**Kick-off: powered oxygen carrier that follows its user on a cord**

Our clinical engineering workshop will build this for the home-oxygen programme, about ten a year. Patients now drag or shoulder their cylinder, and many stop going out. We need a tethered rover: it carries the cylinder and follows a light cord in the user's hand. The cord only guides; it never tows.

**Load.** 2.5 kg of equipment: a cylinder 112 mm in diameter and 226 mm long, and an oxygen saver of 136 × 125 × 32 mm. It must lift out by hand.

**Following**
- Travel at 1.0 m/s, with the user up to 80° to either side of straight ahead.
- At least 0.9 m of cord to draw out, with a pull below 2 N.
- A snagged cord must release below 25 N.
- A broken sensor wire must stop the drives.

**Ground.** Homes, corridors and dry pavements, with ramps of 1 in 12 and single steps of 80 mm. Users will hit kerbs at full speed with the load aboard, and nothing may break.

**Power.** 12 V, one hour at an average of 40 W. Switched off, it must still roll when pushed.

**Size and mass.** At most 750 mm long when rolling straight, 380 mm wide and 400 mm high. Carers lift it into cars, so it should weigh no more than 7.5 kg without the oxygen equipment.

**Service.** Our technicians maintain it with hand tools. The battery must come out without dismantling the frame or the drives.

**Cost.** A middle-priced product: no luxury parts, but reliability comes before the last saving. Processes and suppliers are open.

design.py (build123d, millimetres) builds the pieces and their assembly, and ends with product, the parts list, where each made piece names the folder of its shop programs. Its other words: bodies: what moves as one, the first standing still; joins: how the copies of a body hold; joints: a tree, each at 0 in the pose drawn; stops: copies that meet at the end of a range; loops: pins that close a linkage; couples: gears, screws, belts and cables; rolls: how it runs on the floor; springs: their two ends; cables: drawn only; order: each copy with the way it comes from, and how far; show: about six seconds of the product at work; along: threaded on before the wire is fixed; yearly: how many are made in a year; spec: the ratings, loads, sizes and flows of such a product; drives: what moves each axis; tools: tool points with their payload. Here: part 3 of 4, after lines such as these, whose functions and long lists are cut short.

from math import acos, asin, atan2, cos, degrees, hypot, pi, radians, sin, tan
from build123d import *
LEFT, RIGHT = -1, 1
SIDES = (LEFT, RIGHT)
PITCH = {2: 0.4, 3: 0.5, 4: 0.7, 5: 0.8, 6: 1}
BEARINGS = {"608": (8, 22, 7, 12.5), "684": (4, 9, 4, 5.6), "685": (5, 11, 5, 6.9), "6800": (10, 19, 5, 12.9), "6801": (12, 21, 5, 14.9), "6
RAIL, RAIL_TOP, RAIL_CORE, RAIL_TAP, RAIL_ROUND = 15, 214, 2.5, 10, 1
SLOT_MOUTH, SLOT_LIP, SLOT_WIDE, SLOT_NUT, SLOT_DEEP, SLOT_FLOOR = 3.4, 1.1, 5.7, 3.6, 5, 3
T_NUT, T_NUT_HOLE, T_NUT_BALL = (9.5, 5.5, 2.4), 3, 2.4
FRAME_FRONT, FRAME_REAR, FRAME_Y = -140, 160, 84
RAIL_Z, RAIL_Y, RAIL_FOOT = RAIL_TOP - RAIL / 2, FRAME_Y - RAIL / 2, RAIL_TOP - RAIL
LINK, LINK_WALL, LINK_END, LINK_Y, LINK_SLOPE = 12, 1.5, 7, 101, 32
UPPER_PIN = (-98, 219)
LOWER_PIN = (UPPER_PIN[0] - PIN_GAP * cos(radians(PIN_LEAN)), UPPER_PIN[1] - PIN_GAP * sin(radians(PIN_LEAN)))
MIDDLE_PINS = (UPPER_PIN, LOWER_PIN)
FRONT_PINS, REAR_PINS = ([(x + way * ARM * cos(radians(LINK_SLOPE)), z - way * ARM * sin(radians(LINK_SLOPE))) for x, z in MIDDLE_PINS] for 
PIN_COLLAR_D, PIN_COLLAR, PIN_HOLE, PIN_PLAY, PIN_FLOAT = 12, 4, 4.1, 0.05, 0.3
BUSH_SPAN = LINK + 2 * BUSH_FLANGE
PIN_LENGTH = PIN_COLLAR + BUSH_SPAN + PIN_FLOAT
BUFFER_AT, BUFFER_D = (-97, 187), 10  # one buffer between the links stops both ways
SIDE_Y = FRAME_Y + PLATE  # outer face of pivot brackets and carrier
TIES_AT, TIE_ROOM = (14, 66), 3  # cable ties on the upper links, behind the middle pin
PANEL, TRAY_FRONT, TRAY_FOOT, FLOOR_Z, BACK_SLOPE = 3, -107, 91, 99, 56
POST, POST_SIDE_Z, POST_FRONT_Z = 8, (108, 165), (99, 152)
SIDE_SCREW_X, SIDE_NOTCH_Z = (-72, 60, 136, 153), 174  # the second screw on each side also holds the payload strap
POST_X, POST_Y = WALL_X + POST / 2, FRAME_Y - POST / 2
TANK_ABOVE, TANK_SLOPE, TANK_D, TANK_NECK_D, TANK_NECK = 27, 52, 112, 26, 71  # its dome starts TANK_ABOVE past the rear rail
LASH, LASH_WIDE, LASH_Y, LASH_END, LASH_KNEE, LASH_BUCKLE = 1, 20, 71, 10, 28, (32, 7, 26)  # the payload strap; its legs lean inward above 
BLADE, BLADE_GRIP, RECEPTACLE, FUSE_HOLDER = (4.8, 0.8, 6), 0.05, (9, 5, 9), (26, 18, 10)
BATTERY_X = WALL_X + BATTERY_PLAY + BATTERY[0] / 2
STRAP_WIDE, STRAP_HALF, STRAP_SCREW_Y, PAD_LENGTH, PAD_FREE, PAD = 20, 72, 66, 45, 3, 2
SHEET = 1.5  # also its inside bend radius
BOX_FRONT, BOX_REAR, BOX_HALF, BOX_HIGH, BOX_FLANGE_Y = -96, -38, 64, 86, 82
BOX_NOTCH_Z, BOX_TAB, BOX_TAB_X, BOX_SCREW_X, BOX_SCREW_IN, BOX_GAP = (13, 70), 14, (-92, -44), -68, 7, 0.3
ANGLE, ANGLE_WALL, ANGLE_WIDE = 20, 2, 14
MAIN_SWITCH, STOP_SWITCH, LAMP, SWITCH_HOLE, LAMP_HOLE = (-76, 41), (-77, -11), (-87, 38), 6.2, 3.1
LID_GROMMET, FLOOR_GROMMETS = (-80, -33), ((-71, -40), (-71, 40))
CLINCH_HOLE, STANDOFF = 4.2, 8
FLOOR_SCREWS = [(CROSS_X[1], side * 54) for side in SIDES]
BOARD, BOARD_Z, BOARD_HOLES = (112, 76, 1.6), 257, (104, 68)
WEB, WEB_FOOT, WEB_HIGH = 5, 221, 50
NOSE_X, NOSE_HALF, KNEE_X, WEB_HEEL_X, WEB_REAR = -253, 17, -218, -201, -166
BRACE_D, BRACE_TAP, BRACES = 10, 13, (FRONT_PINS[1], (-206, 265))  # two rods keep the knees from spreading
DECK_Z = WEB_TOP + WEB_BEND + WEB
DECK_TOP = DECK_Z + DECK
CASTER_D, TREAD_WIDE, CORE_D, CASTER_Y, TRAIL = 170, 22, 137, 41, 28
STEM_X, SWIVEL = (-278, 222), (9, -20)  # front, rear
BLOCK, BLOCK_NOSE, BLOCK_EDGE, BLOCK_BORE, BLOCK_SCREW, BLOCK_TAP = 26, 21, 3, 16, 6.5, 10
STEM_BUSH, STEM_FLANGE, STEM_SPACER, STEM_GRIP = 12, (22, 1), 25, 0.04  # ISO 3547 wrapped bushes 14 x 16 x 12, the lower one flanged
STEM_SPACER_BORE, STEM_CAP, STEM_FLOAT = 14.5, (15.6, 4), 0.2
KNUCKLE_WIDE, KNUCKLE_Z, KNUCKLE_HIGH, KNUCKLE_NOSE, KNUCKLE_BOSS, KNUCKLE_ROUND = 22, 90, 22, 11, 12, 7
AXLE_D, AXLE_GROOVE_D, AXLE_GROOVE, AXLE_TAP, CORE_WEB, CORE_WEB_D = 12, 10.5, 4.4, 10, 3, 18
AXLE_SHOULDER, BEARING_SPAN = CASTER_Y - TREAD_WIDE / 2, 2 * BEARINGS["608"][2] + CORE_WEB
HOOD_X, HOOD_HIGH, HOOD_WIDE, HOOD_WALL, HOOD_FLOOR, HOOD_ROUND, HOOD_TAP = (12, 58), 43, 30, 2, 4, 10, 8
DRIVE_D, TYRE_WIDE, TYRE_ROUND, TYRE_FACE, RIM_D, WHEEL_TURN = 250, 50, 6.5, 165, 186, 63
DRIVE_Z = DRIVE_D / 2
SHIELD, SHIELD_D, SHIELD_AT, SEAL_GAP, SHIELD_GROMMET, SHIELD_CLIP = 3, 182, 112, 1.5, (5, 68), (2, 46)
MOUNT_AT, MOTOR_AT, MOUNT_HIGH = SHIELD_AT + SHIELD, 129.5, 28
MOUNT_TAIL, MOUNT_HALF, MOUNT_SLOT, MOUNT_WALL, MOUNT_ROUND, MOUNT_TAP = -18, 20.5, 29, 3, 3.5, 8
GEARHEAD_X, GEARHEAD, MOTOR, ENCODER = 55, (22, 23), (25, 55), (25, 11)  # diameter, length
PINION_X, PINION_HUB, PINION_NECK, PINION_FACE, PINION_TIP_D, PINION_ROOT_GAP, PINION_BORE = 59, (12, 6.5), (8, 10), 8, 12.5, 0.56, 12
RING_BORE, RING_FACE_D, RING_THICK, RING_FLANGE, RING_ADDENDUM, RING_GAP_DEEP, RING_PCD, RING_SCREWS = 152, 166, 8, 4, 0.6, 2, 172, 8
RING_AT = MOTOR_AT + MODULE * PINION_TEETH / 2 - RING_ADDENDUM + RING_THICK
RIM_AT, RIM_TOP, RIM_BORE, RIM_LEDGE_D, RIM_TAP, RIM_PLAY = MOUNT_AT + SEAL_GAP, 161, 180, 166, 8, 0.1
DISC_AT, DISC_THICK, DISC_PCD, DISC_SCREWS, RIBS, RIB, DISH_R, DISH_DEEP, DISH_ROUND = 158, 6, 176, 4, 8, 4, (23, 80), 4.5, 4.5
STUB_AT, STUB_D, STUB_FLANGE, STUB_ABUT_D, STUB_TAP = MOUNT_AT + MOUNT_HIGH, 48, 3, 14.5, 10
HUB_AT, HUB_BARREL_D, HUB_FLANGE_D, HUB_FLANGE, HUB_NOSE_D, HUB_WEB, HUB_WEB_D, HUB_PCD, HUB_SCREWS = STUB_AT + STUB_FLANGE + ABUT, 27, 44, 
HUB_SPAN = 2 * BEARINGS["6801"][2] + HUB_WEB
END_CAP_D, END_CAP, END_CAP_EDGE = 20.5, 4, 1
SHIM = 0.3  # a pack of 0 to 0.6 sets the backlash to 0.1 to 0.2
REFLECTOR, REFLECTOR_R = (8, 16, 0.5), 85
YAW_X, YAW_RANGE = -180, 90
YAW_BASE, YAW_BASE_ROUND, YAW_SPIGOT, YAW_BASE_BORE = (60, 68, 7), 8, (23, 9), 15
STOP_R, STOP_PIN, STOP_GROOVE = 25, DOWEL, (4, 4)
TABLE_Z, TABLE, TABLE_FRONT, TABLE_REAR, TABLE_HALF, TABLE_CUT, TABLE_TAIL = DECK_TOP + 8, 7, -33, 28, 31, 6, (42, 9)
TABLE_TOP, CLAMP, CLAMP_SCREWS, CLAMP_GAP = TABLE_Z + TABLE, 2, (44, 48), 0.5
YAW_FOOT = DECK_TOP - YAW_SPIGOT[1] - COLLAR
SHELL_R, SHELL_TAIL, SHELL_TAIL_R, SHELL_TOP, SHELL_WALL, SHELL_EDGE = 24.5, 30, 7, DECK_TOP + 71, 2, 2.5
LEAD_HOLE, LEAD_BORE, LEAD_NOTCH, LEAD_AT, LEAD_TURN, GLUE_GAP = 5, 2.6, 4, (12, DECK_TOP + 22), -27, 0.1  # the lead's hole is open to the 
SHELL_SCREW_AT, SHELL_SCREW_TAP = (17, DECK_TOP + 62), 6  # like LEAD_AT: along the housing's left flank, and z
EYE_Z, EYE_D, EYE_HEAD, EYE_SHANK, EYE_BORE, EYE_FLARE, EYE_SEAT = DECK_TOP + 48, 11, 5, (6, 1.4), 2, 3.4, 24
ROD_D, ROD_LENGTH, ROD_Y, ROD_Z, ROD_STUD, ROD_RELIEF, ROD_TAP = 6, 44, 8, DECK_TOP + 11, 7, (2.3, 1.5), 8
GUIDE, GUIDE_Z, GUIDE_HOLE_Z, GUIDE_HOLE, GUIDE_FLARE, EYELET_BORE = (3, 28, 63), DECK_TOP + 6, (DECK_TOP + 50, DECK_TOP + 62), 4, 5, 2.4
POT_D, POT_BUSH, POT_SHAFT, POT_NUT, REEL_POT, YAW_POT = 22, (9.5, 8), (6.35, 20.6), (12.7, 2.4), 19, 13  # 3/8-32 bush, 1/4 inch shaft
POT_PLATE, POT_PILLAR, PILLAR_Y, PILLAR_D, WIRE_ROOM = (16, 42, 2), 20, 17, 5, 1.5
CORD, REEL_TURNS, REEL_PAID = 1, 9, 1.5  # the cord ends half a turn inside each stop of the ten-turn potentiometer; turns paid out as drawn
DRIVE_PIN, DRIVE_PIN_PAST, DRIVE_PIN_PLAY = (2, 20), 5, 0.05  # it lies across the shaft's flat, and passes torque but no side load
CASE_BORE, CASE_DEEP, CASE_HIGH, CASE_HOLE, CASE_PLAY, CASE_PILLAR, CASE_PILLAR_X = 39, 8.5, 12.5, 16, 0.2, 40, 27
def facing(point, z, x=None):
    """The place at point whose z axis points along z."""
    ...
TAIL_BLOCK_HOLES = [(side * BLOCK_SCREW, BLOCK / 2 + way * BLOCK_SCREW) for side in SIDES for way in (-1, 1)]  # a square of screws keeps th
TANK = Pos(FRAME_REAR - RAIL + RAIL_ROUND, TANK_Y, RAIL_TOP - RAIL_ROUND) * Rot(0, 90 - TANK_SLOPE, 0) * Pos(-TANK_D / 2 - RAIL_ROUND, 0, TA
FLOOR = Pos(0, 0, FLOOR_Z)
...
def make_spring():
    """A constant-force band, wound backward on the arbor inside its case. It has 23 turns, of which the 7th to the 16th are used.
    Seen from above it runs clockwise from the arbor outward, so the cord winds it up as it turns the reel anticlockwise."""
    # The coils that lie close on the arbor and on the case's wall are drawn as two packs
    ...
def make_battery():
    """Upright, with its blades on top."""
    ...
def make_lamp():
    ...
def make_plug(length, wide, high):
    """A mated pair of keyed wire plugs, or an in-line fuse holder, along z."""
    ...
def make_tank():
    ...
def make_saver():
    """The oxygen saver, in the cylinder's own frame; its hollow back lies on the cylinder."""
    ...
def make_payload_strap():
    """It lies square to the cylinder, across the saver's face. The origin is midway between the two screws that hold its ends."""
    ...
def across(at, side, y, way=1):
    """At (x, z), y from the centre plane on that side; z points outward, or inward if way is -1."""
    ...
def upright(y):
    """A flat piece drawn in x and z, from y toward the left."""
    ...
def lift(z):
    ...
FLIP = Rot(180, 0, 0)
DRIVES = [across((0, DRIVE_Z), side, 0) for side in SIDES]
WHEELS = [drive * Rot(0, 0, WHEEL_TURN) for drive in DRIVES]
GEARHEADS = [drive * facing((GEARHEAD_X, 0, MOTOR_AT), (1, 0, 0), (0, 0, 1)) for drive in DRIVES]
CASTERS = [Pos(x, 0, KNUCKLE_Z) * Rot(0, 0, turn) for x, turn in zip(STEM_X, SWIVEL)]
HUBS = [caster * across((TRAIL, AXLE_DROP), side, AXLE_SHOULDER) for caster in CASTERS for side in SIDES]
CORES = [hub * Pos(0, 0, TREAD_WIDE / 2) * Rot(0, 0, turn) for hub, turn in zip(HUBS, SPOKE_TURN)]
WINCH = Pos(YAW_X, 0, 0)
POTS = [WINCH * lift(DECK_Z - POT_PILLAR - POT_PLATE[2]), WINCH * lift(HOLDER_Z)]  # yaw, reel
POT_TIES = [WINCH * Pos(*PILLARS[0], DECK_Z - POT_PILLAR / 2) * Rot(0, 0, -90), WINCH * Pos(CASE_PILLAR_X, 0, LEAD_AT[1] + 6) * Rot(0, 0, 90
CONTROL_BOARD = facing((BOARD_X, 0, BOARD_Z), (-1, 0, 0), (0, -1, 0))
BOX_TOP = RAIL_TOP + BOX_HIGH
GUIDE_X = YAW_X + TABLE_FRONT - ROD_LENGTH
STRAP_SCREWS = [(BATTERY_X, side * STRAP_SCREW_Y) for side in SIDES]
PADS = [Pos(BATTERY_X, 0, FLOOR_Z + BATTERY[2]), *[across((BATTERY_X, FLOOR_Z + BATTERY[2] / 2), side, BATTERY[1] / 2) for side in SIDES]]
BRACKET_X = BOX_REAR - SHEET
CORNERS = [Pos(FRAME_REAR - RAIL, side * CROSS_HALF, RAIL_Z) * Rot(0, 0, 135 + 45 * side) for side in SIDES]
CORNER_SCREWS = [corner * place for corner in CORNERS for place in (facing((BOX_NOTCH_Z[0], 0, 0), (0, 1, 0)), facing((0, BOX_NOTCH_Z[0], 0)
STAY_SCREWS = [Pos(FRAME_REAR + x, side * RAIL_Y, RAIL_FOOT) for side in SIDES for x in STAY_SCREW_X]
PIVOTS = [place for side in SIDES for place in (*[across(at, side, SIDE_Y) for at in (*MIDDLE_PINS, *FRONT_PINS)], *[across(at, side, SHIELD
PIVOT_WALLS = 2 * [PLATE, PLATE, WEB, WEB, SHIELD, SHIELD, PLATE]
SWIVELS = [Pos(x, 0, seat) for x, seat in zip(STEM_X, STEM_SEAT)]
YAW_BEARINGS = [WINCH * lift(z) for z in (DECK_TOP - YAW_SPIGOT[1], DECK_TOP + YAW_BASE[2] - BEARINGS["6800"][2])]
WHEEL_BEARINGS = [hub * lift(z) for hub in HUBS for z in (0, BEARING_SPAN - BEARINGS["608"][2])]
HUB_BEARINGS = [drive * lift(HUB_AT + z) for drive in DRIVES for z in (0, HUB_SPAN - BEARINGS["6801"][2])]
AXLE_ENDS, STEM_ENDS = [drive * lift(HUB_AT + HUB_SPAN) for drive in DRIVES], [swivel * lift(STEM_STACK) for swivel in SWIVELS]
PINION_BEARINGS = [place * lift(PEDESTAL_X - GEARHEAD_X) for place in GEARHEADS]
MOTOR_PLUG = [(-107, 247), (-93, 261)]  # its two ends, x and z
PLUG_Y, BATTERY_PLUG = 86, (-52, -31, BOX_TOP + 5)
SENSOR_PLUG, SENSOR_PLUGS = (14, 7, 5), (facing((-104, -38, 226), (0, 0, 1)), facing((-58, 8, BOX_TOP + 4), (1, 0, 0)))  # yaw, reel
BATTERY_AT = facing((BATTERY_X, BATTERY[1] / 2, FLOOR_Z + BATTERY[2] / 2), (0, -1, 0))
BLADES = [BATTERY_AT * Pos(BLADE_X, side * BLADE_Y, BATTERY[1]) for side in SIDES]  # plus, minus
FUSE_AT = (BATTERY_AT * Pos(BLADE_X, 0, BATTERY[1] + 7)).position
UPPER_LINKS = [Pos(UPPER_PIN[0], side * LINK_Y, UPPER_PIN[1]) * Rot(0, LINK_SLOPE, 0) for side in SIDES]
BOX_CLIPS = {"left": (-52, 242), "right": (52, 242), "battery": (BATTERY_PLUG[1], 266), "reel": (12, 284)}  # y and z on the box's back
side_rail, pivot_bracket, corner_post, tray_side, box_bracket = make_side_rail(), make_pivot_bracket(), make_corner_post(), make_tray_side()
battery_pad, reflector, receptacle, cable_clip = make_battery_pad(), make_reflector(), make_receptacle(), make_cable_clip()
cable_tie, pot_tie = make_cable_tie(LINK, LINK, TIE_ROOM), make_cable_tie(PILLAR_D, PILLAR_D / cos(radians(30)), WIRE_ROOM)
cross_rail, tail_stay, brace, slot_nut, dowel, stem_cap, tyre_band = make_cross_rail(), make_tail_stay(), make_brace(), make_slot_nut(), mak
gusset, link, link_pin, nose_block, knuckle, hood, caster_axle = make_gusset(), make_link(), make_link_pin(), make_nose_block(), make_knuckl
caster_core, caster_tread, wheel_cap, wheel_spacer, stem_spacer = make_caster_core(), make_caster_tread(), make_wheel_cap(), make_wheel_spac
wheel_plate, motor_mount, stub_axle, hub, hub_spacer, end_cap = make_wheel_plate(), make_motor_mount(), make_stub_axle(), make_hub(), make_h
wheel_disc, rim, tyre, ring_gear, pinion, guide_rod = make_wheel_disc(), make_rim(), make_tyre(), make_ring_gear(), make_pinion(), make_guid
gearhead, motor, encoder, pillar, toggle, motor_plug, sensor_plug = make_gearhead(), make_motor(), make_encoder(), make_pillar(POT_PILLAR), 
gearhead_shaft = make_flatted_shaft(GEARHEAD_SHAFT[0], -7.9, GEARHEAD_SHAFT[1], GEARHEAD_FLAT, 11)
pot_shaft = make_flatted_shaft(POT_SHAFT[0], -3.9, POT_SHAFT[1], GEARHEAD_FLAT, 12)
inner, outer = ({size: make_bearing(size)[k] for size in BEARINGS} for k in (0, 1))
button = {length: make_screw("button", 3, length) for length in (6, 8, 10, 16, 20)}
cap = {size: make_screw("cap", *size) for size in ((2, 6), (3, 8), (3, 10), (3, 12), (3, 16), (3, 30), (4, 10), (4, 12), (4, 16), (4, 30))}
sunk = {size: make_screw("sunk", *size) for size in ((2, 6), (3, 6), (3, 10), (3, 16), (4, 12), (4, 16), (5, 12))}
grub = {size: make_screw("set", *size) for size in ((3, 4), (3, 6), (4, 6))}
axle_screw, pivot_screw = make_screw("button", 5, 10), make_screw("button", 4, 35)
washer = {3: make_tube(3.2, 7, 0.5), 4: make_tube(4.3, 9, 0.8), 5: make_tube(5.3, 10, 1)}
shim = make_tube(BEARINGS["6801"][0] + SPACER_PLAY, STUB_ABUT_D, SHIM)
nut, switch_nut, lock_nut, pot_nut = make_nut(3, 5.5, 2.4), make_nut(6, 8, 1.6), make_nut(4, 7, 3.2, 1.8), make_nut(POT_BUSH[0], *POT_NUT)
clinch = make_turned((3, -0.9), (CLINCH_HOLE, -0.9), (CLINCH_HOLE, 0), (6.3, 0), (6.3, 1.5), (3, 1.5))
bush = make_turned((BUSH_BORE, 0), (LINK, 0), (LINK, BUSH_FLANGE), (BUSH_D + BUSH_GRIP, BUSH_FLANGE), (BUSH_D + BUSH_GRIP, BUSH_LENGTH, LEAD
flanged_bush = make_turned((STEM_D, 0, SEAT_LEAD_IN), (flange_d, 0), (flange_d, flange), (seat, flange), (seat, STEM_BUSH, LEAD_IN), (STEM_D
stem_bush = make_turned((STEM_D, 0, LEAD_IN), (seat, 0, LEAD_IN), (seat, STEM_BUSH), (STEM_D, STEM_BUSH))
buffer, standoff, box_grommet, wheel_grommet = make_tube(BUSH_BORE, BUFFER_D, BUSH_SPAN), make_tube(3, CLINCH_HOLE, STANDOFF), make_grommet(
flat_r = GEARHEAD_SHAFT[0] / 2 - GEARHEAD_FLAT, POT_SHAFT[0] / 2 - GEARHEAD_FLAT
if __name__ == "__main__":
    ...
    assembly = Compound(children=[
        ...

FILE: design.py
        *[place * lift(SLOT_LIP) * slot_nut for place in STAY_SCREWS],  # Stay nut
        *[corner * box_bracket for corner in CORNERS],  # Corner bracket
        *[place * lift(ANGLE_WALL) * button[6] for place in CORNER_SCREWS],  # Angle screw
        *[place * lift(-SLOT_LIP) * FLIP * slot_nut for place in CORNER_SCREWS],  # Angle nut
        Pos(STEM_X[1], 0, RAIL_FOOT) * Rot(0, 0, 180) * make_tail_block(),  # Tail block-1
        *[facing((FRAME_REAR, y, RAIL_FOOT + z), (-1, 0, 0)) * sunk[4, 16] for y, z in TAIL_BLOCK_HOLES],  # Tail block screw

        *[upright(y) * tray_side for y in (-FRAME_Y, FRAME_Y + PANEL)],  # Tray side
        FLOOR * make_tray_floor(),  # Tray floor-1
        BACK * make_tray_back(),  # Tray back-1
        FOOT * make_tray_foot(),  # Tray foot-1
        BATTERY_RIB * make_tray_rib(),  # Tray rib-1
        facing((TRAY_FRONT, 0, TRAY_FOOT), (1, 0, 0)) * make_tray_front(),  # Tray front-1
        *[Pos(POST_X, side * POST_Y, TRAY_FOOT) * corner_post for side in SIDES],  # Corner post
        *[facing((TRAY_FRONT, side * POST_Y, z), (-1, 0, 0)) * button[10] for side in SIDES for z in POST_FRONT_Z],  # Wall screw
        *[across((POST_X, z), side, FRAME_Y + PANEL) * button[10] for side in SIDES for z in POST_SIDE_Z],  # Post screw
        *[across((x, RAIL_Z), side, FRAME_Y + PANEL + LASH * (x == SIDE_SCREW_X[1])) * washer[3] for side in SIDES for x in SIDE_SCREW_X],  # Side washer
        *[across((x, RAIL_Z), side, FRAME_Y + PANEL + LASH * (x == SIDE_SCREW_X[1]) + 0.5) * button[8] for side in SIDES for x in SIDE_SCREW_X],  # Side screw
        BATTERY_AT * make_battery(),  # Battery-1
        *[place * receptacle for place in BLADES],  # Receptacle
        facing(FUSE_AT, (0, 0, 1), (1, 0, 0)) * Rot(0, 0, 180) * make_plug(*FUSE_HOLDER),  # Fuse holder-1
        *[place * lift((PAD - PAD_FREE) / 2) * battery_pad for place in PADS],  # Battery pad
        Pos(BATTERY_X, 0, FLOOR_Z) * Rot(0, 0, 90) * make_battery_strap(),  # Battery strap-1
        *[Pos(*at, FLOOR_Z + SHEET) * clinch for at in STRAP_SCREWS],  # Strap nut
        *[Pos(*at, FLOOR_Z - PANEL) * FLIP * button[8] for at in STRAP_SCREWS],  # Strap screw
        TANK * make_tank(),  # Oxygen cylinder-1
        TANK * make_saver(),  # Oxygen saver-1
        Pos(SIDE_SCREW_X[1], 0, RAIL_Z) * Rot(0, 90 - TANK_SLOPE, 0) * Rot(0, 0, 90) * make_payload_strap(),  # Payload strap-1

        Pos(BOX_REAR, 0, RAIL_TOP) * make_box_chassis(),  # Box chassis-1
        Pos(BOX_REAR, 0, RAIL_TOP) * Rot(0, 0, 90) * make_box_cover(),  # Box cover-1
        *[across((BOX_SCREW_X, RAIL_TOP + z), side, BOX_HALF - 2 * SHEET, -1) * clinch for side in SIDES for z in BOX_SCREW_Z],  # Box nut
        *[across((BOX_SCREW_X, RAIL_TOP + z), side, BOX_HALF) * button[6] for side in SIDES for z in BOX_SCREW_Z],  # Box screw
        *[Pos(*at, RAIL_TOP + SHEET) * clinch for at in FLOOR_SCREWS],  # Floor nut
        *[Pos(*at, RAIL_FOOT) * FLIP * button[20] for at in FLOOR_SCREWS],  # Floor screw
        *[CONTROL_BOARD * Pos(*at, -STANDOFF) * standoff for at in BOARD_SCREWS],  # Standoff
        CONTROL_BOARD * make_control_board(),  # Control board-1
        *[CONTROL_BOARD * Pos(*at, BOARD[2]) * button[6] for at in BOARD_SCREWS],  # Board screw
        Pos(*MAIN_SWITCH, BOX_TOP - SHEET) * toggle,  # Main switch-1
        Pos(*STOP_SWITCH, BOX_TOP - SHEET) * toggle,  # Stop switch-1
        *[Pos(*at, BOX_TOP) * switch_nut for at in (MAIN_SWITCH, STOP_SWITCH)],  # Switch nut
        Pos(*LAMP, BOX_TOP - SHEET - 1) * make_lamp(),  # Lamp-1
        *[Pos(*at) * box_grommet for at in ((*LID_GROMMET, BOX_TOP - SHEET), *[(*at, RAIL_TOP) for at in FLOOR_GROMMETS])],  # Box grommet
        *[facing((BRACKET_X, side * RAIL_Y, RAIL_TOP), (0, 1, 0), (-1, 0, 0)) * box_bracket for side in SIDES],  # Box bracket
        *[Pos(BRACKET_X - BOX_NOTCH_Z[0], side * RAIL_Y, RAIL_TOP + ANGLE_WALL) * button[6] for side in SIDES],  # Foot screw
        *[facing((BRACKET_X - ANGLE_WALL, side * RAIL_Y, RAIL_TOP + BOX_NOTCH_Z[0]), (-1, 0, 0)) * cap[3, 8] for side in SIDES],  # Flange screw
        *[facing((BOX_REAR, side * RAIL_Y, RAIL_TOP + BOX_NOTCH_Z[0]), (1, 0, 0)) * nut for side in SIDES],  # Flange nut
        facing(BATTERY_PLUG, (1, 0, 0)) * make_plug(20, 10, 7),  # Battery plug-1
        *[facing(((MOTOR_PLUG[0][0] + MOTOR_PLUG[1][0]) / 2, side * PLUG_Y, (MOTOR_PLUG[0][1] + MOTOR_PLUG[1][1]) / 2), (1, 0, 1), (0, 1, 0)) * motor_plug for side in SIDES],  # Motor plug
        *[place * sensor_plug for place in SENSOR_PLUGS],  # Sensor plug
        *[facing((BOX_REAR, *at), (1, 0, 0), (0, 1, 0) if name in ("left", "right") else (0, 0, 1)) * cable_clip for name, at in BOX_CLIPS.items()],  # Box clip

        *[upright(side * LINK_Y) * Pos(*at) * Rot(0, 0, -LINK_SLOPE) * link for side in SIDES for at in MIDDLE_PINS],  # Link
        *[place * link_pin for place in PIVOTS],  # Link pin
        *[place * lift(PIN_COLLAR) * end * bush for k, place in enumerate(PIVOTS) if k % 7 < 6 for end in (lift(0), lift(BUSH_SPAN) * FLIP)],  # Link bush
        *[place * lift(PIN_COLLAR) * buffer for place in PIVOTS[6::7]],  # Buffer
        *[place * lift(PIN_LENGTH) * washer[4] for place in PIVOTS],  # Pivot washer
        *[place * lift(PIN_LENGTH + 0.8) * pivot_screw for place in PIVOTS],  # Pivot screw
        *[place * lift(-wall) * FLIP * lock_nut for k, (place, wall) in enumerate(zip(PIVOTS, PIVOT_WALLS)) if k % 7 != 3],  # Pivot nut
        *[place * facing((along, 0, 0), (1, 0, 0)) * cable_tie for place in UPPER_LINKS for along in TIES_AT],  # Cable tie

        Pos(NOSE_X, 0, WEB_FOOT) * make_carrier(),  # Carrier-1
        *[across(at, RIGHT, 0) * brace for at in BRACES],  # Brace
        *[across(BRACES[1], side, SIDE_Y) * sunk[4, 12] for side in SIDES],  # Brace screw
        *[Pos(STEM_X[0], 0, WEB_FOOT) * end * nose_block for end in (lift(0), lift(2 * BLOCK) * FLIP)],  # Nose block
        *[facing((NOSE_X + WEB, y, WEB_FOOT + z), (1, 0, 0)) * cap[4, 12] for y, z in NOSE_HOLES],  # Nose screw
        WINCH * lift(DECK_Z) * make_deck(),  # Deck-1
        *[WINCH * Pos(*at, DECK_TOP) * sunk[3, 6] for at in DECK_SCREWS],  # Deck screw

        *[swivel * flanged_bush for swivel in SWIVELS],  # Lower stem bush
        *[swivel * lift(STEM_BUSH + STEM_SPACER) * stem_bush for swivel in SWIVELS],  # Upper stem bush
        *[swivel * lift(STEM_BUSH) * stem_spacer for swivel in SWIVELS],  # Stem spacer
        *[place * stem_cap for place in STEM_ENDS],  # Stem cap
        *[place * lift(STEM_CAP[1]) * sunk[5, 12] for place in STEM_ENDS],  # Stem screw
        CASTERS[0] * make_front_stem(),  # Front stem-1
        CASTERS[1] * make_rear_stem(),  # Rear stem-1
        *[caster * knuckle for caster in CASTERS],  # Knuckle
        *[caster * across((0, KNUCKLE_HIGH / 2), RIGHT, KNUCKLE_WIDE / 2) * cap[4, 30] for caster in CASTERS],  # Knuckle screw
        *[caster * across((0, KNUCKLE_HIGH / 2), LEFT, KNUCKLE_WIDE / 2) * lock_nut for caster in CASTERS],  # Knuckle nut
        *[caster * lift(KNUCKLE_HIGH) * hood for caster in CASTERS],  # Hood
        *[caster * Pos(TRAIL, 0, KNUCKLE_HIGH + HOOD_FLOOR) * cap[4, 10] for caster in CASTERS],  # Hood screw
        *[caster * across((TRAIL, AXLE_DROP), RIGHT, 0) * caster_axle for caster in CASTERS],  # Caster axle
        *[caster * facing((TRAIL + AXLE_GROOVE_D / 2 + 6, 0, AXLE_DROP), (1, 0, 0)) * grub[4, 6] for caster in CASTERS],  # Axle set screw
        *[place * inner["608"] for place in WHEEL_BEARINGS],  # Wheel inner ring
        *[place * outer["608"] for place in WHEEL_BEARINGS],  # Wheel outer ring
        *[place * lift(BEARINGS["608"][2]) * wheel_spacer for place in HUBS],  # Wheel spacer
        *[place * lift(BEARING_SPAN) * washer[5] for place in HUBS],  # Axle washer
        *[place * lift(BEARING_SPAN + 1) * axle_screw for place in HUBS],  # Axle screw
        *[place * caster_core for place in CORES],  # Caster core
        *[place * caster_tread for place in CORES],  # Caster tread
        *[place * lift(TREAD_WIDE) * wheel_cap for place in HUBS],  # Wheel cap

        *[upright(y) * Pos(0, DRIVE_Z) * wheel_plate for y in (-SHIELD_AT, MOUNT_AT)],  # Wheel plate
        *[across((SHIELD_GROMMET[0], DRIVE_Z + SHIELD_GROMMET[1]), side, SHIELD_AT) * wheel_grommet for side in SIDES],  # Wheel grommet
        *[facing((SHIELD_CLIP[0], side * MOUNT_AT, DRIVE_Z + SHIELD_CLIP[1]), (0, side, 0), (0, 0, 1)) * cable_clip for side in SIDES],  # Wheel clip
        *[drive * lift(MOUNT_AT) * motor_mount for drive in DRIVES],  # Motor mount
        *[drive * Pos(*at, SHIELD_AT) * FLIP * button[10] for drive in DRIVES for at in MOUNT_FEET],  # Mount screw
        *[place * gearhead for place in GEARHEADS],  # Gearhead
        *[place * gearhead_shaft for place in GEARHEADS],  # Gearhead shaft
        *[place * lift(-GEARHEAD[1]) * motor for place in GEARHEADS],  # Motor
        *[place * lift(-GEARHEAD[1] - MOTOR[1]) * encoder for place in GEARHEADS],  # Encoder
        *[place * Pos(*at, MOUNT_WALL) * cap[2, 6] for place in GEARHEADS for at in GEARHEAD_SCREWS],  # Gearhead screw
        *[place * lift(PINION_X - GEARHEAD_X) * pinion for place in GEARHEADS],  # Pinion
        *[place * facing((flat_r[0] + 4, 0, PINION_X - GEARHEAD_X + PINION_HUB[1] / 2), (1, 0, 0)) * grub[3, 4] for place in GEARHEADS],  # Pinion set screw
        *[place * inner["684"] for place in PINION_BEARINGS],  # Pinion inner ring
        *[place * outer["684"] for place in PINION_BEARINGS],  # Pinion outer ring
        *[drive * Pos(*at, STUB_AT - DOWEL_DEEP) * dowel for drive in DRIVES for at in DOWELS],  # Stub dowel
        *[drive * lift(STUB_AT) * stub_axle for drive in DRIVES],  # Stub axle
        *[drive * Pos(*at, STUB_AT + STUB_FLANGE) * button[10] for drive in DRIVES for at in STUB_SCREWS],  # Stub screw
        *[drive * lift(HUB_AT - SHIM) * shim for drive in DRIVES],  # Shim
        *[place * inner["6801"] for place in HUB_BEARINGS],  # Hub inner ring
        *[place * outer["6801"] for place in HUB_BEARINGS],  # Hub outer ring
        *[place * lift(BEARINGS["6801"][2]) * hub_spacer for place in HUB_BEARINGS[::2]],  # Hub spacer
        *[place * end_cap for place in AXLE_ENDS],  # End cap
        *[place * lift(END_CAP) * sunk[5, 12] for place in AXLE_ENDS],  # Cap screw
        *[wheel * lift(HUB_AT) * hub for wheel in WHEELS],  # Hub
        *[wheel * Pos(*at, DISC_AT - HUB_FLANGE) * FLIP * button[8] for wheel in WHEELS for at in HUB_HOLES],  # Hub screw
        *[wheel * lift(DISC_AT) * wheel_disc for wheel in WHEELS],  # Wheel disc

        *[wheel * Pos(*at, DISC_AT + DISC_THICK) * button[10] for wheel in WHEELS for at in DISC_HOLES],  # Disc screw
        *[wheel * Rot(0, 0, turn + 180 / RIBS) * Pos(REFLECTOR_R, 0, DISC_AT + DISC_THICK) * reflector for wheel in WHEELS for turn in (0, 180)],  # Reflector
        *[wheel * lift(RIM_AT) * rim for wheel in WHEELS],  # Rim
        *[wheel * lift(RING_AT) * FLIP * ring_gear for wheel in WHEELS],  # Ring gear
        *[wheel * Pos(*at, RING_AT - RING_FLANGE) * FLIP * button[10] for wheel in WHEELS for at in RING_HOLES],  # Ring screw
        *[wheel * lift(TYRE_FACE - TYRE_WIDE) * tyre for wheel in WHEELS],  # Tyre
        *[wheel * lift(TYRE_FACE - TYRE_WIDE + TYRE_SHOULDER) * tyre_band for wheel in WHEELS],  # Tyre band

        WINCH * lift(DECK_TOP) * make_yaw_base(),  # Yaw base-1
        *[place * inner["6800"] for place in YAW_BEARINGS],  # Yaw inner ring
        *[place * outer["6800"] for place in YAW_BEARINGS],  # Yaw outer ring
        WINCH * lift(YAW_FOOT) * make_yaw_shaft(),  # Yaw shaft-1
        WINCH * lift(YAW_FOOT) * make_yaw_collar(),  # Yaw collar-1
        WINCH * facing((flat_r[1] + 6, 0, YAW_FOOT + COLLAR_SCREW_Z), (1, 0, 0)) * grub[3, 6],  # Collar set screw-1
        WINCH * lift(TABLE_Z) * make_yaw_table(),  # Yaw table-1
        WINCH * Pos(-STOP_R, 0, TABLE_Z - STOP_PIN[1] / 2) * dowel,  # Stop pin-1
        *[WINCH * Pos(*at, z) * turn * pillar for z, turn in ((DECK_Z, FLIP), (WINCH_FLOOR, Rot())) for at in PILLARS],  # Pillar
        *[WINCH * Pos(*at, DECK_TOP + YAW_BASE[2]) * sunk[3, 16] for at in PILLARS],  # Base screw
        *[WINCH * Pos(*at, TABLE_Z) * FLIP * sunk[3, 10] for at in TABLE_PILLARS],  # Table screw
        WINCH * Pos(CASE_PILLAR_X, 0, WINCH_FLOOR) * make_pillar(CASE_PILLAR),  # Case pillar-1
        *[place * pot_tie for place in POT_TIES],  # Pot tie
        POTS[0] * make_pot_plate(),  # Pot plate-1
        POTS[1] * make_reel_holder(),  # Reel holder-1
        *[place * Pos(*at, z) * turn * button[6] for place, z, turn in zip(POTS, (0, POT_PLATE[2]), (FLIP, Rot())) for at in PILLARS],  # Pillar screw
        POTS[0] * make_pot(YAW_POT),  # Yaw pot-1
        POTS[0] * pot_shaft,  # Yaw pot shaft-1
        POTS[1] * Rot(0, 0, LEAD_TURN) * make_pot(REEL_POT),  # Reel pot-1
        POTS[1] * Rot(0, 0, 90) * pot_shaft,  # Reel pot shaft-1
        *[place * lift(POT_PLATE[2]) * pot_nut for place in POTS],  # Pot nut
        WINCH * lift(REEL_Z) * make_reel(),  # Reel-1
        WINCH * facing((-DRIVE_PIN_PAST, DRIVE_PIN_Y, EYE_Z), (1, 0, 0)) * make_dowel(*DRIVE_PIN),  # Drive pin-1
        WINCH * lift(REEL_Z) * inner["6802"],  # Holder inner ring-1
        WINCH * lift(REEL_Z) * outer["6802"],  # Holder outer ring-1
        WINCH * lift(REEL_BEARING_Z) * inner["685"],  # Reel inner ring-1
        WINCH * lift(REEL_BEARING_Z) * outer["685"],  # Reel outer ring-1
        WINCH * lift(REEL_BEARING_Z + BEARINGS["685"][2]) * button[6],  # Reel screw-1
        WINCH * lift(CASE_Z) * make_spring_case(),  # Spring case-1
        WINCH * Pos(CASE_PILLAR_X, 0, CASE_Z + CASE_HIGH) * button[16],  # Case screw-1
        WINCH * lift(CASE_Z) * make_spring(),  # Spring-1
        WINCH * lift(WINCH_FLOOR) * make_winch_housing(),  # Winch housing-1
        WINCH * flank(*SHELL_SCREW_AT) * sunk[2, 6],  # Housing screw-1
        WINCH * flank(*LEAD_AT) * lift(-SHELL_WALL) * make_grommet(SHELL_WALL, LEAD_HOLE, LEAD_BORE, 1),  # Lead grommet-1
        WINCH * facing((-EYE_SEAT, 0, EYE_Z), (-1, 0, 0)) * make_cord_eye(),  # Cord eye-1
        WINCH * lift(CLAMP_Z) * make_clamp_plate(),  # Clamp plate-1
        *[WINCH * Pos(*at, CLAMP_Z + CLAMP) * button[8] for at in CLAMP_HOLES],  # Clamp screw
        *[WINCH * facing((TABLE_FRONT, side * ROD_Y, ROD_Z), (-1, 0, 0)) * guide_rod for side in SIDES],  # Guide rod
        facing((GUIDE_X, 0, GUIDE_Z), (-1, 0, 0), (0, -1, 0)) * make_guide_plate(),  # Guide plate-1
        facing((GUIDE_X, 0, GUIDE_HOLE_Z[0]), (-1, 0, 0)) * make_eyelet(),  # Eyelet-1
        *[facing((GUIDE_X - GUIDE[0], side * ROD_Y, ROD_Z), (-1, 0, 0)) * cap[3, 8] for side in SIDES],  # Guide screw
    ])


# ---------------------------------------------------------------- product

def copies(piece, *numbers):
    return [f"{piece}-{n}" for n in numbers]


def share(k, **counts):
    """The copies that belong to the k-th (from 0) of several like units, each of which has that many."""
    return [f"{piece.replace('_', ' ')}-{k * count + n + 1}" for piece, count in counts.items() for n in range(count)]


def made(material, finish, *names):
    return {name: {"folder": name.lower().replace(" ", "_"), "material": material, "finish": finish} for name in names}


def bought(what, *names, **more):
    bright = {"finish": "zinc steel"} if what.startswith("ISO") else {}
    return {name: {"bought": what, **bright, **more} for name in names}


def thread(male, d, start, end, pitch=None):
    return {"male": male, "d": d, "pitch": pitch or PITCH[d], "from": list(start), "to": list(end)}


def put(names, way=None, travel=40, **more):
    names = [names] if isinstance(names, str) else names
    return {"put": names, **({"from": list(way), "travel": travel} if way else {}), **more}


def group(name, steps, way=None, travel=40):
    return [{"group": name, "steps": steps}, put("@" + name, way, travel)]


def hinge(name, on, moves, place, axis, **more):
    return {"name": name, "type": "hinge", "on": on, "moves": moves, "at": list(place.position), "axis": list(axis), **more}


def outward(place, way=1):
    return list(place.z_axis.direction * way)


UP, DOWN, AFT, FORE, ACROSS = (0, 0, 1), (0, 0, -1), (1, 0, 0), (-1, 0, 0), (0, 1, 0)
HANDS, ENDS = ("left", "right"), ("front", "rear")
CASTER_WHEELS = [f"{end} {hand} wheel" for end in ENDS for hand in HANDS]
ALLOY, SHEET_ALLOY, PROFILE, STEEL, STAINLESS, ACETAL = "aluminium 6061-T6", "aluminium 5052-H32", "aluminium 6063-T6", "steel C45", "stainless steel 303", "acetal (POM)"
TOUGH = "alloy steel 42CrMo4"  # bought as quenched and tempered bar
GEARMOTOR = "coreless DC motor 25 mm 12 V 20 W with 4.4:1 planetary gearbox and 16-line magnetic encoder"
PUSHCHAIR_WHEEL = "pushchair wheel 170 x 22 with foamed polyurethane tyre and two 608 seats"
POT_THREAD = [thread(True, POT_BUSH[0], (0, 0, 0), (0, 0, POT_BUSH[1]), 0.794)]

# Cap screws are class 12.9, button and countersunk screws 10.9. Each screw without a lock nut has a nylon locking patch.
pieces = {
    **made(PROFILE, "aluminium", "Side rail", "Cross rail", "Rear rail", "Corner post", "Box bracket"),
    "Corner bracket": made(PROFILE, "aluminium", "Box bracket")["Box bracket"],
    **made(ALLOY, "aluminium", "Pivot bracket", "Link", "Gusset", "Tail plate", "Tail stay", "Tail block", "Nose block", "Deck", "Knuckle", "Caster axle", "Motor mount", "Hub", "End cap", "Brace",
           "Stem spacer", "Wheel spacer", "Hub spacer", "Yaw collar", "Yaw table", "Clamp plate", "Pot plate", "Reel holder", "Guide plate"),
    **made(ALLOY, "black anodised", "Wheel plate"),
    **made(ALLOY, "#14141e paint", "Wheel disc"),
    **made(SHEET_ALLOY, "aluminium", "Carrier", "Box cover", "Box chassis"),
    **made(SHEET_ALLOY, "black paint", "Battery strap"),
    **made(TOUGH, "chrome", "Front stem", "Rear stem"),
    **made(TOUGH, "nickel", "Link pin", "Guide rod"),
    **made(STEEL, "blackened steel", "Pinion", "Stub axle"),
    **made(STAINLESS, "stainless steel", "Stem cap", "Yaw shaft"),
    **made("ABS", "#14141e plastic", "Tray side", "Tray floor", "Tray back", "Tray foot", "Tray rib", "Tray front", "Rim"),
    **made(ACETAL, "white plastic", "Ring gear", "Reel"),
    **made(ACETAL, "black plastic", "Yaw base"),
    **made("ABS", "#3c8cd2 plastic", "Cord eye"),
    **made("PA12", "#1c2464 plastic", "Hood"),
    **made("PA12", "white plastic", "Winch housing", "Spring case"),
    **made("rubber NR", "#3a3a3a rubber", "Tyre band"),
    **made("foam", "#3a3a3a foam", "Tyre", "Battery pad"),
    **made("FR4", "green", "Control board"),
    **bought("ISO4762 M2x6", "Gearhead screw"),
    **bought("ISO4762 M3x8", "Flange screw", "Guide screw"),
    **bought("ISO4762 M3x10", "Bracket screw"),
    **bought("ISO4762 M3x12", "Tail screw", "Stay screw"),
    **bought("ISO4762 M3x16", "End screw"),
    **bought("ISO4762 M3x30", "Corner screw"),
    **bought("ISO4762 M4x10", "Hood screw"),
    **bought("ISO4762 M4x12", "Nose screw"),
    **bought("ISO4762 M4x16", "Heel screw"),
    **bought("ISO4762 M4x30", "Knuckle screw"),
    **bought("ISO7380 M3x6", "Box screw", "Board screw", "Gusset screw", "Angle screw", "Foot screw", "Pillar screw", "Reel screw"),
    **bought("ISO7380 M3x8", "Side screw", "Strap screw", "Clamp screw", "Hub screw"),
    **bought("ISO7380 M3x10", "Wall screw", "Post screw", "Mount screw", "Stub screw", "Ring screw", "Disc screw"),
    **bought("ISO7380 M3x16", "Case screw"),
    **bought("ISO7380 M3x20", "Floor screw"),
    **bought("ISO7380 M4x35", "Pivot screw"),
    **bought("ISO7380 M5x10", "Axle screw"),
    **bought("ISO10642 M2x6", "Housing screw"),
    **bought("ISO10642 M3x6", "Deck screw"),
    **bought("ISO10642 M3x10", "Table screw"),
    **bought("ISO10642 M3x16", "Base screw"),
    **bought("ISO10642 M4x12", "Brace screw"),
    **bought("ISO10642 M4x16", "Tail block screw"),
    **bought("ISO10642 M5x12", "Cap screw", "Stem screw"),
    **bought("ISO4026 M3x4", "Pinion set screw"),
    **bought("ISO4026 M3x6", "Collar set screw"),
    **bought("ISO4026 M4x6", "Axle set screw"),
    **bought("ISO4032 M3", "Flange nut"),
    **bought("T-slot nut M3 with sprung ball, for 15 x 15 profile", "Side nut", "Top nut", "Gusset nut", "Tail nut", "Stay nut", "Angle nut", material="steel", finish="zinc steel", grams=0.9,
             threads=[thread(False, 3, (0, 0, 0), (0, 0, T_NUT[2]))]),
    **bought("ISO10511 M4", "Pivot nut", "Knuckle nut"),
    **bought("ISO7089 M3", "Side washer"),
    **bought("ISO7089 M4", "Pivot washer"),
    **bought("ISO7089 M5", "Axle washer"),
    **bought("ISO2338 3x8", "Stop pin", "Stub dowel"),
    **bought("ISO2338 2x20", "Drive pin"),
    **bought("CLINCH M3", "Box nut", "Floor nut", "Strap nut"),
    **bought("STANDOFF M3x8", "Standoff"),
    **bought("BEARING 6800", "Yaw inner ring", "Yaw outer ring"),
    **bought("BEARING 6801", "Hub inner ring", "Hub outer ring"),
    **bought("BEARING 6802", "Holder inner ring", "Holder outer ring"),
    **bought("BEARING 684", "Pinion inner ring", "Pinion outer ring"),
    **bought("BEARING 608", "Wheel inner ring", "Wheel outer ring"),
    **bought("BEARING 685", "Reel inner ring", "Reel outer ring"),
    **bought("miniature toggle switch 28 V 4 A, M6 x 0.75 bush", "Main switch", "Stop switch", material="PBT-GF30", finish="nickel", grams=5, threads=[thread(True, 6, (0, 0, 0), (0, 0, 5), 0.75)]),
    **bought("panel nut M6 x 0.75", "Switch nut", material="brass C360", finish="nickel", grams=0.4, threads=[thread(False, 6, (0, 0, 0), (0, 0, 1.6), 0.75)]),
    **bought("LED 3", "Lamp", finish="red"),
    **bought("flanged polymer plain bush 6 x 8 x 4, bore E10 once pressed into H7", "Link bush", material=ACETAL, finish="dark grey plastic", grams=0.2),
    **bought("flanged PTFE-lined steel-backed plain bush 14 x 16 x 12", "Lower stem bush", material="phosphor bronze", finish="steel", grams=5.5),
    **bought("PTFE-lined steel-backed plain bush 14 x 16 x 12", "Upper stem bush", material="phosphor bronze", finish="steel", grams=4.2),
    **bought(PUSHCHAIR_WHEEL, "Caster core", material="PP", finish="#bcc0c4 plastic", grams=130),
    **bought(PUSHCHAIR_WHEEL, "Caster tread", material="TPU", finish="#828284 rubber", grams=95),
    **bought("press-in hub cap 35", "Wheel cap", material="PP", finish="#1c2464 plastic", grams=2),
    **bought("shim ring 12 x 14.5 x 0.3", "Shim", material="stainless steel 304", finish="stainless steel", grams=0.1),
    **bought("rubber sleeve 6 x 10 x 14", "Buffer", material="rubber NR", finish="black rubber", grams=1),
    **bought("slit rubber grommet 10 x 14 for 1.5 sheet", "Box grommet", material="rubber EPDM", finish="black rubber", grams=0.7),
    **bought("slit rubber grommet 10 x 14 for 3 sheet", "Wheel grommet", material="rubber EPDM", finish="black rubber", grams=0.8),
    **bought("slit rubber grommet 2.6 x 5 for 2 sheet", "Lead grommet", material="silicone", finish="white rubber", grams=0.1),
    **bought("ceramic thread-guide eyelet 2.4 x 4 x 3", "Eyelet", material="ceramic", finish="dark grey plastic", grams=0.1),
    **bought("self-adhesive reflector 8 x 16", "Reflector", material="acrylic", finish="white plastic", grams=0.1),
    **bought("self-adhesive cable clip 7", "Box clip", "Wheel clip", material="PA6", finish="black plastic", grams=0.3),
    **bought("cable tie 2.5 x 100", "Cable tie", "Pot tie", material="PA6", finish="white plastic", grams=0.2),
    **bought("hexagon pillar M3 x 20, tapped through", "Pillar", material="brass C360", finish="nickel", grams=2.7, threads=[thread(False, 3, (0, 0, 0), (0, 0, POT_PILLAR))]),
    **bought("hexagon pillar M3 x 40, tapped through", "Case pillar", material="brass C360", finish="nickel", grams=5.4, threads=[thread(False, 3, (0, 0, 0), (0, 0, CASE_PILLAR))]),
    **bought(GEARMOTOR, "Gearhead", material="steel", finish="steel", grams=40, threads=[thread(False, 2, (*at, 0), (*at, -4)) for at in GEARHEAD_SCREWS]),
    **bought(GEARMOTOR, "Gearhead shaft", material="steel", finish="steel", grams=3),
    **bought(GEARMOTOR, "Motor", material="steel", finish="black paint", grams=130),
    **bought(GEARMOTOR, "Encoder", material="PBT-GF30", finish="dark grey plastic", grams=10),
    **bought("single-turn potentiometer 10 kilohm 1 W, 22 mm", "Yaw pot", material="PBT-GF30", finish="#b02020 plastic", grams=16, threads=POT_THREAD),
    **bought("single-turn potentiometer 10 kilohm 1 W, 22 mm", "Yaw pot shaft", material="steel", finish="steel", grams=5),
    **bought("ten-turn potentiometer 10 kilohm 2 W, 22 mm", "Reel pot", material="PBT-GF30", finish="blue plastic", grams=19, threads=POT_THREAD),
    **bought("ten-turn potentiometer 10 kilohm 2 W, 22 mm", "Reel pot shaft", material="steel", finish="steel", grams=5),
    **bought("panel nut 3/8-32", "Pot nut", material="brass C360", finish="nickel", grams=1.3, threads=[thread(False, POT_BUSH[0], (0, 0, 0), (0, 0, POT_NUT[1]), 0.794)]),
    **bought("prestressed power spring 0.12 x 8 for a 39 case, 29 N mm, 23 turns", "Spring", material="stainless spring steel 301", finish="stainless steel", grams=33),
    **bought("nickel-metal hydride battery 12 V 5 Ah, ten sub-C cells in a case 70 x 101 x 90", "Battery", material="ABS", finish="dark grey plastic", grams=900),  # 60 Wh, down to 10 V
    **bought("insulated flag receptacle 4.8", "Receptacle", material="PA6", finish="blue plastic", grams=1),
    **bought("webbing strap 20 x 1 with quick-release buckle and an eyelet at each end, for 500 N", "Payload strap", material="PA6", finish="black plastic", grams=20),
    # The fuse holder and the plugs hang in their leads
    **bought("in-line holder with a 10 A mini blade fuse", "Fuse holder", material="PVC", finish="black plastic", grams=6),
    **bought("keyed wire plug pair, 2 poles, 15 A", "Battery plug", material="PA6", finish="white plastic", grams=4),
    **bought("keyed wire plug pair, 6 poles, 5 A", "Motor plug", material="PA6", finish="black plastic", grams=4),
    **bought("keyed wire plug pair, 3 poles, 1 A", "Sensor plug", material="PA6", finish="white plastic", grams=1),
    **bought("medical oxygen cylinder 1.7 litres, filled", "Oxygen cylinder", material="aluminium 6061-T6", finish="white paint", grams=2100, prop=True),
    **bought("oxygen saver", "Oxygen saver", material="ABS", finish="white plastic", grams=400, prop=True),
}
pieces["Guide rod"]["threads"] = [thread(True, 3, (0, 0, -ROD_RELIEF[1]), (0, 0, -ROD_STUD)), thread(False, 3, (0, 0, ROD_LENGTH), (0, 0, ROD_LENGTH - ROD_TAP))]
pieces["Spring case"]["threads"] = [thread(False, 2, CASE_SCREW.position, (CASE_SCREW * lift(-SHELL_SCREW_TAP)).position)]
pieces["Yaw table"]["threads"] = [thread(False, 3, (TABLE_FRONT, side * ROD_Y, ROD_Z - TABLE_Z), (TABLE_FRONT + ROD_TAP, side * ROD_Y, ROD_Z - TABLE_Z)) for side in SIDES]


def pivot_nuts(*numbers):
    """The fourth pivot of each side has no nut: it is screwed into the lower brace."""
    return copies("Pivot nut", *[n - (n + 3) // 7 for n in numbers if n % 7 != 4])


def pivot(*numbers):
    """Pin, washer, screw and nut of these pivots."""
    return [name for piece in ("Link pin", "Pivot washer", "Pivot screw") for name in copies(piece, *numbers)] + pivot_nuts(*numbers)


def link_bushes(k):
    """The bushes of link k (from 0): the three toward the frame, then the three toward the wheel."""
    middle, front, rear = [12 * (k // 2) + 2 * (k % 2) + n for n in (1, 5, 9)]
    return copies("Link bush", middle, front, rear + 1, middle + 1, front + 1, rear)


LINKS = [f"{hand} {level} link" for hand in HANDS for level in ("upper", "lower")]
bodies = {
    "frame": copies("Side rail", 1, 2),
    **{name: [f"Link-{k + 1}", *link_bushes(k), *share(k // 2, Cable_tie=2) * (k % 2 == 0)] for k, name in enumerate(LINKS)},
    "carrier": [*share(0, Carrier=1, Brace=2, Brace_screw=2, Nose_block=2, Nose_screw=4, Deck=1, Deck_screw=4, Lower_stem_bush=1, Upper_stem_bush=1, Stem_spacer=1, Yaw_base=1, Base_screw=2,
                       Yaw_outer_ring=2, Pillar=2, Pot_plate=1, Pillar_screw=2, Yaw_pot=1, Pot_nut=1, Pot_tie=1), *pivot(3, 4, 10, 11)],
    "winch": [*share(0, Yaw_inner_ring=2, Yaw_shaft=1, Yaw_collar=1, Collar_set_screw=1, Yaw_pot_shaft=1, Yaw_table=1, Table_screw=3, Stop_pin=1, Reel_holder=1, Reel_pot=1, Holder_outer_ring=1,
                     Reel_outer_ring=1, Case_pillar=1, Spring_case=1, Case_screw=1, Spring=1, Winch_housing=1, Housing_screw=1, Lead_grommet=1, Cord_eye=1, Clamp_plate=1, Clamp_screw=4,
                     Guide_rod=2, Guide_plate=1, Eyelet=1, Guide_screw=2), *share(1, Pillar=2, Pillar_screw=2, Pot_nut=1, Pot_tie=1)],
    "reel": share(0, Reel=1, Drive_pin=1, Reel_pot_shaft=1, Holder_inner_ring=1, Reel_inner_ring=1, Reel_screw=1),
}
for k, end in enumerate(ENDS):
    bodies[f"{end} caster"] = [f"{end.title()} stem-1", *share(k, Stem_cap=1, Stem_screw=1, Knuckle=1, Knuckle_screw=1, Knuckle_nut=1, Hood=1,
                               Hood_screw=1, Caster_axle=1, Axle_set_screw=1, Wheel_inner_ring=4, Wheel_spacer=2, Axle_washer=2, Axle_screw=2)]
for k, name in enumerate(CASTER_WHEELS):
    bodies[name] = share(k, Caster_core=1, Caster_tread=1, Wheel_cap=1, Wheel_outer_ring=2)
for k, hand in enumerate(HANDS):
    bodies[f"{hand} drive"] = [*share(k, Wheel_plate=1, Wheel_grommet=1, Wheel_clip=1, Motor_mount=1, Mount_screw=4, Gearhead=1, Motor=1, Encoder=1, Gearhead_screw=3, Pinion_outer_ring=1, Stub_axle=1,
                                      Stub_dowel=2, Stub_screw=4, Hub_inner_ring=2, Shim=1, Hub_spacer=1, End_cap=1, Cap_screw=1), *pivot(7 * k + 5, 7 * k + 6)]
    bodies[f"{hand} pinion"] = share(k, Pinion=1, Gearhead_shaft=1, Pinion_set_screw=1, Pinion_inner_ring=1)
    bodies[f"{hand} wheel"] = share(k, Tyre=1, Tyre_band=1, Rim=1, Ring_gear=1, Ring_screw=RING_SCREWS, Wheel_disc=1, Reflector=2, Disc_screw=4, Hub=1, Hub_screw=4, Hub_outer_ring=2)

joins = [
    *[[bush, f"Link-{k + 1}", "press"] for k in range(4) for bush in link_bushes(k)],
    *[[f"Tray {panel}-1", side, "glue"] for panel in ("floor", "back", "foot", "rib") for side in copies("Tray side", 1, 2)],
    *[[name, f"Link-{2 * k + 1}", "tie"] for k in (0, 1) for name in share(k, Cable_tie=2)],
    *[[name, "Box chassis-1", "press"] for name in share(0, Box_nut=4, Floor_nut=2, Standoff=4)],
    *[[name, "Box chassis-1", "snap"] for name in share(0, Box_grommet=3)],
    *[[name, "Box chassis-1", "glue"] for name in share(0, Box_clip=4)],
    *[[name, "Battery-1", "press"] for name in share(0, Receptacle=2)],
    *[[name, "Battery strap-1", "press"] for name in copies("Strap nut", 1, 2)],
    *[[name, "Battery strap-1", "glue"] for name in share(0, Battery_pad=3)],
    ["Lamp-1", "Box chassis-1", "glue"],
    ["Oxygen cylinder-1", "Tray foot-1", "rests"], ["Oxygen cylinder-1", "Rear rail-1", "rests"],
    ["Oxygen saver-1", "Tray foot-1", "rests"], ["Oxygen saver-1", "Oxygen cylinder-1", "rests"],
    ["Lower stem bush-1", "Nose block-1", "press"], ["Upper stem bush-1", "Nose block-2", "press"], *[["Stem spacer-1", block, "press"] for block in copies("Nose block", 1, 2)],
    *[[name, "Tail block-1", "press"] for name in share(1, Lower_stem_bush=1, Upper_stem_bush=1, Stem_spacer=1)],
    *[[name, f"Caster core-{k + 1}", "press"] for k in range(4) for name in share(k, Wheel_outer_ring=2, Wheel_cap=1)],
    *[[name, f"Motor mount-{k + 1}", "press"] for k in (0, 1) for name in share(k, Pinion_outer_ring=1, Stub_dowel=2)],
    *[[name, f"Hub-{k + 1}", "press"] for k in (0, 1) for name in share(k, Hub_outer_ring=2)],
    *[[f"Tyre-{k}", f"Rim-{k}", "glue"] for k in (1, 2)],
    *[[f"Tyre band-{k}", f"Tyre-{k}", "glue"] for k in (1, 2)],
    *[[name, f"Wheel disc-{k + 1}", "glue"] for k in (0, 1) for name in share(k, Reflector=2)],
    *[[f"Wheel grommet-{k}", f"Wheel plate-{k}", "snap"] for k in (1, 2)],
    *[[f"Wheel clip-{k}", f"Wheel plate-{k}", "glue"] for k in (1, 2)],
    *[[name, "Yaw base-1", "press"] for name in copies("Yaw outer ring", 1, 2)],
    ["Yaw inner ring-2", "Yaw shaft-1", "press"],
    *[[name, "Yaw table-1", "press"] for name in ("Yaw shaft-1", "Stop pin-1")],
    ["Pot tie-1", "Pillar-1", "tie"], ["Pot tie-2", "Case pillar-1", "tie"], ["Lead grommet-1", "Winch housing-1", "snap"],
    ["Holder outer ring-1", "Reel holder-1", "press"], ["Holder inner ring-1", "Reel-1", "press"], ["Drive pin-1", "Reel-1", "press"],
    ["Reel outer ring-1", "Winch housing-1", "press"], ["Cord eye-1", "Winch housing-1", "glue"], ["Eyelet-1", "Guide plate-1", "glue"],
]


def touch(pin):
    """The slope at which a link turning about this pin meets the buffer."""
    dx, dz = BUFFER_AT[0] - pin[0], BUFFER_AT[1] - pin[1]
    clear = degrees(asin((LINK + BUFFER_D) / 2 / hypot(dx, dz)))
    return -degrees(atan2(dz, dx)) + (clear if dz > 0 else -clear)


BOGIE_RANGE = [round(touch(pin) - LINK_SLOPE, 1) for pin in (LOWER_PIN, UPPER_PIN)]
joints = [
    hinge("bogie", "frame", LINKS[0], across(UPPER_PIN, LEFT, LINK_Y), ACROSS, range=BOGIE_RANGE, holds_by="load", lifted=True),  # in use a step, not lifting, moves it
    *[hinge(LINKS[k], "frame", LINKS[k], across(MIDDLE_PINS[k % 2], SIDES[k // 2], LINK_Y), ACROSS) for k in (1, 2, 3)],
    hinge("carrier", LINKS[0], "carrier", across(FRONT_PINS[0], LEFT, LINK_Y), ACROSS),
    *[hinge(f"{hand} drive", LINKS[2 * k], f"{hand} drive", across(REAR_PINS[0], SIDES[k], LINK_Y), ACROSS) for k, hand in enumerate(HANDS)],
    *[hinge(f"{hand} wheel", f"{hand} drive", f"{hand} wheel", DRIVES[k] * lift(HUB_AT + HUB_SPAN / 2), (0, -1, 0)) for k, hand in enumerate(HANDS)],
    *[hinge(f"{hand} pinion", f"{hand} drive", f"{hand} pinion", GEARHEADS[k], AFT) for k, hand in enumerate(HANDS)],
    *[hinge(f"{end} swivel", on, f"{end} caster", SWIVELS[k], UP) for k, (end, on) in enumerate(zip(ENDS, ("carrier", "frame")))],
    *[hinge(name, f"{ENDS[k // 2]} caster", name, CORES[k], outward(CORES[k], -SIDES[k % 2])) for k, name in enumerate(CASTER_WHEELS)],
    hinge("winch yaw", "carrier", "winch", YAW_BEARINGS[1], UP, range=[-YAW_RANGE, YAW_RANGE], holds_by="hand"),
    hinge("reel", "winch", "reel", WINCH * lift(EYE_Z), UP, range=[-360 * REEL_PAID, 360 * (REEL_TURNS - REEL_PAID)], holds_by="hand"),
]
loops = [{"between": [LINKS[k], "carrier"], "at": list(across(FRONT_PINS[k % 2], SIDES[k // 2], LINK_Y).position), "axis": ACROSS} for k in (1, 2, 3)]
loops += [{"between": [LINKS[2 * k + 1], f"{hand} drive"], "at": list(across(REAR_PINS[1], SIDES[k], LINK_Y).position), "axis": ACROSS} for k, hand in enumerate(HANDS)]


def fasten(names, way):
    return put(names, way, 35)


def caster_steps(k):
    """One twin caster, built on the bench."""
    end, left, right = ENDS[k], outward(HUBS[2 * k]), outward(HUBS[2 * k + 1])
    steps = [put(f"Knuckle-{k + 1}"), put(f"{end.title()} stem-1", UP), fasten(f"Knuckle screw-{k + 1}", right), fasten(f"Knuckle nut-{k + 1}", left), put(f"Caster axle-{k + 1}", left, 70),
             fasten(f"Axle set screw-{k + 1}", CASTERS[k].x_axis.direction), put(f"Hood-{k + 1}", UP, 20), put(f"Hood screw-{k + 1}", UP, 50)]
    for n, way in ((2 * k, left), (2 * k + 1, right)):
        steps += group(CASTER_WHEELS[n], [put(share(n, Caster_core=1, Caster_tread=1)), put(rings("Wheel", 2 * n + 1), opposite(way)), put(f"Wheel spacer-{n + 1}", way),
                                          put(rings("Wheel", 2 * n + 2), way)], way)
        steps += [put(f"Axle washer-{n + 1}", way), fasten(f"Axle screw-{n + 1}", way), put(f"Wheel cap-{n + 1}", way)]
    return steps


def drive_steps(k):
    """One drive unit with its two links, built on the bench."""
    n, out, inward, rear = k + 1, (0, SIDES[k], 0), (0, -SIDES[k], 0), (7 * k + 5, 7 * k + 6)
    gearmotor = [put(share(k, Gearhead=1, Gearhead_shaft=1, Motor=1, Encoder=1)), put(f"Pinion-{n}", AFT), fasten(f"Pinion set screw-{n}", out)]
    steps = [put(f"Motor mount-{n}"), put(rings("Pinion", n), FORE, 110), put(share(k, Stub_dowel=2), out), *group(f"{HANDS[k]} gearmotor", gearmotor, FORE, 120), fasten(share(k, Gearhead_screw=3), AFT),
             put(f"Stub axle-{n}", out), fasten(share(k, Stub_screw=4), out), put(f"Wheel plate-{n}", inward), fasten(share(k, Mount_screw=4), inward),
             put(f"Wheel grommet-{n}", inward), put(share(k, Wheel_clip=1, Shim=1), out), put(copies("Link pin", *rear), inward)]
    for i in (2 * k, 2 * k + 1):
        steps += group(LINKS[i], [put(f"Link-{i + 1}"), put(link_bushes(i)[:3], inward), put(link_bushes(i)[3:], out)], inward)
    steps += [put(copies("Pivot washer", *rear), inward), fasten(copies("Pivot screw", *rear), inward), fasten(pivot_nuts(*rear), out)]
    steps += group(f"{HANDS[k]} wheel", [put(f"Hub-{n}"), put(rings("Hub", 2 * n - 1), inward), put(f"Hub spacer-{n}", out), put(rings("Hub", 2 * n), out), put(f"Wheel disc-{n}", out),
                                        fasten(share(k, Hub_screw=4), inward), put(f"Rim-{n}", inward), fasten(share(k, Disc_screw=4), out), put(f"Ring gear-{n}", inward),
                                        fasten(share(k, Ring_screw=RING_SCREWS), inward), put(f"Tyre-{n}", out, 60), put(f"Tyre band-{n}", in_place="wound")], out, 60)
    return steps + [put(f"End cap-{n}", out), fasten(f"Cap screw-{n}", out), put(share(k, Reflector=2), out), put(copies("Link pin", 7 * k + 3, 7 * k + 4), inward)]


def rings(name, n):
    return [f"{name} inner ring-{n}", f"{name} outer ring-{n}"]


def both(step):
    """A step for the left side and one for the right; step takes the side's number and its outward way."""
    return [s for k, side in enumerate(SIDES) for s in step(k, (0, side, 0))]


def opposite(way):
    return [-v for v in way]


# Each potentiometer comes with its lead and plug; the housing's notch goes down over the reel's lead
winch_steps = [
    put("Yaw table-1"), put(["Yaw shaft-1", "Stop pin-1"], DOWN), put([*copies("Pillar", 3, 4), "Case pillar-1"], UP), fasten(share(0, Table_screw=3), DOWN),
    *group("reel holder", [put("Reel holder-1"), put(["Reel pot-1", "Reel pot shaft-1"], DOWN), fasten("Pot nut-2", UP), put(rings("Holder", 1), UP)], UP, 50),
    fasten(copies("Pillar screw", 3, 4), UP), put("Pot tie-2", in_place="tied"), *group("reel", [put("Reel-1"), put("Drive pin-1", AFT)], UP),
    *group("spring", [put("Spring case-1"), put("Spring-1", DOWN)], UP), fasten("Case screw-1", UP),
    *group("winch housing", [put("Winch housing-1"), put(rings("Reel", 1), DOWN, 70), put("Lead grommet-1", DOWN, 20)], UP, 70), fasten("Reel screw-1", UP),
    fasten("Housing screw-1", outward(flank(*SHELL_SCREW_AT))), put("Clamp plate-1", UP, 70), fasten(share(0, Clamp_screw=4), UP), put("Cord eye-1", FORE),
    fasten(copies("Guide rod", 1, 2), FORE), put("Guide plate-1", FORE), put("Eyelet-1", FORE), fasten(copies("Guide screw", 1, 2), FORE),
]
# The lower yaw bearing goes in after the winch, so that a sleeve can back the upper one's inner ring while the shaft is pressed in
deck_steps = [
    put("Yaw base-1"), put(rings("Yaw", 2), UP), put("Deck-1", DOWN), put(copies("Pillar", 1, 2), DOWN), fasten(copies("Base screw", 1, 2), UP),
    *group("winch", winch_steps, UP), put(rings("Yaw", 1), DOWN), put("Yaw collar-1", DOWN),
    *group("yaw pot", [put("Pot plate-1"), put(["Yaw pot-1", "Yaw pot shaft-1"], DOWN), fasten("Pot nut-1", UP)], DOWN), fasten(copies("Pillar screw", 1, 2), DOWN), fasten("Collar set screw-1", AFT),
    put("Pot tie-1", in_place="tied"),
]
carrier_steps = [
    put("Nose block-1"), put("Lower stem bush-1", DOWN), put("Stem spacer-1", UP), put("Nose block-2", UP), put("Upper stem bush-1", UP),
    put("Carrier-1", AFT), fasten(share(0, Nose_screw=4), AFT), put(copies("Brace", 1, 2), AFT, 60), *both(lambda k, out: [fasten(f"Brace screw-{k + 1}", out)]),
]
tail_steps = [
    put("Tail block-1"), put("Lower stem bush-2", DOWN), put("Stem spacer-2", UP, 50), put("Upper stem bush-2", UP), put("Tail plate-1", FORE), fasten(share(0, Tail_block_screw=4), FORE),
    put(copies("Tail stay", 1, 2), FORE), fasten(share(0, Heel_screw=4), AFT),
    *group("rear rail", [put("Rear rail-1"), put([*share(0, Tail_nut=4), *copies("Angle nut", 1, 4)], ACROSS, 140)], FORE), fasten(share(0, Tail_screw=4), AFT),
]
tray_steps = [
    put("Tray side-1"), put(["Tray floor-1", "Tray foot-1"], ACROSS), put(["Tray back-1", "Tray rib-1"], ACROSS), put("Tray side-2", ACROSS),
    put(copies("Corner post", 1, 2), FORE), *both(lambda k, out: [fasten(share(k, Post_screw=2), out)]),
    *group("strap", [put("Battery strap-1"), put(copies("Strap nut", 1, 2), UP), put(share(0, Battery_pad=3), DOWN, 70)], UP, 110),
]
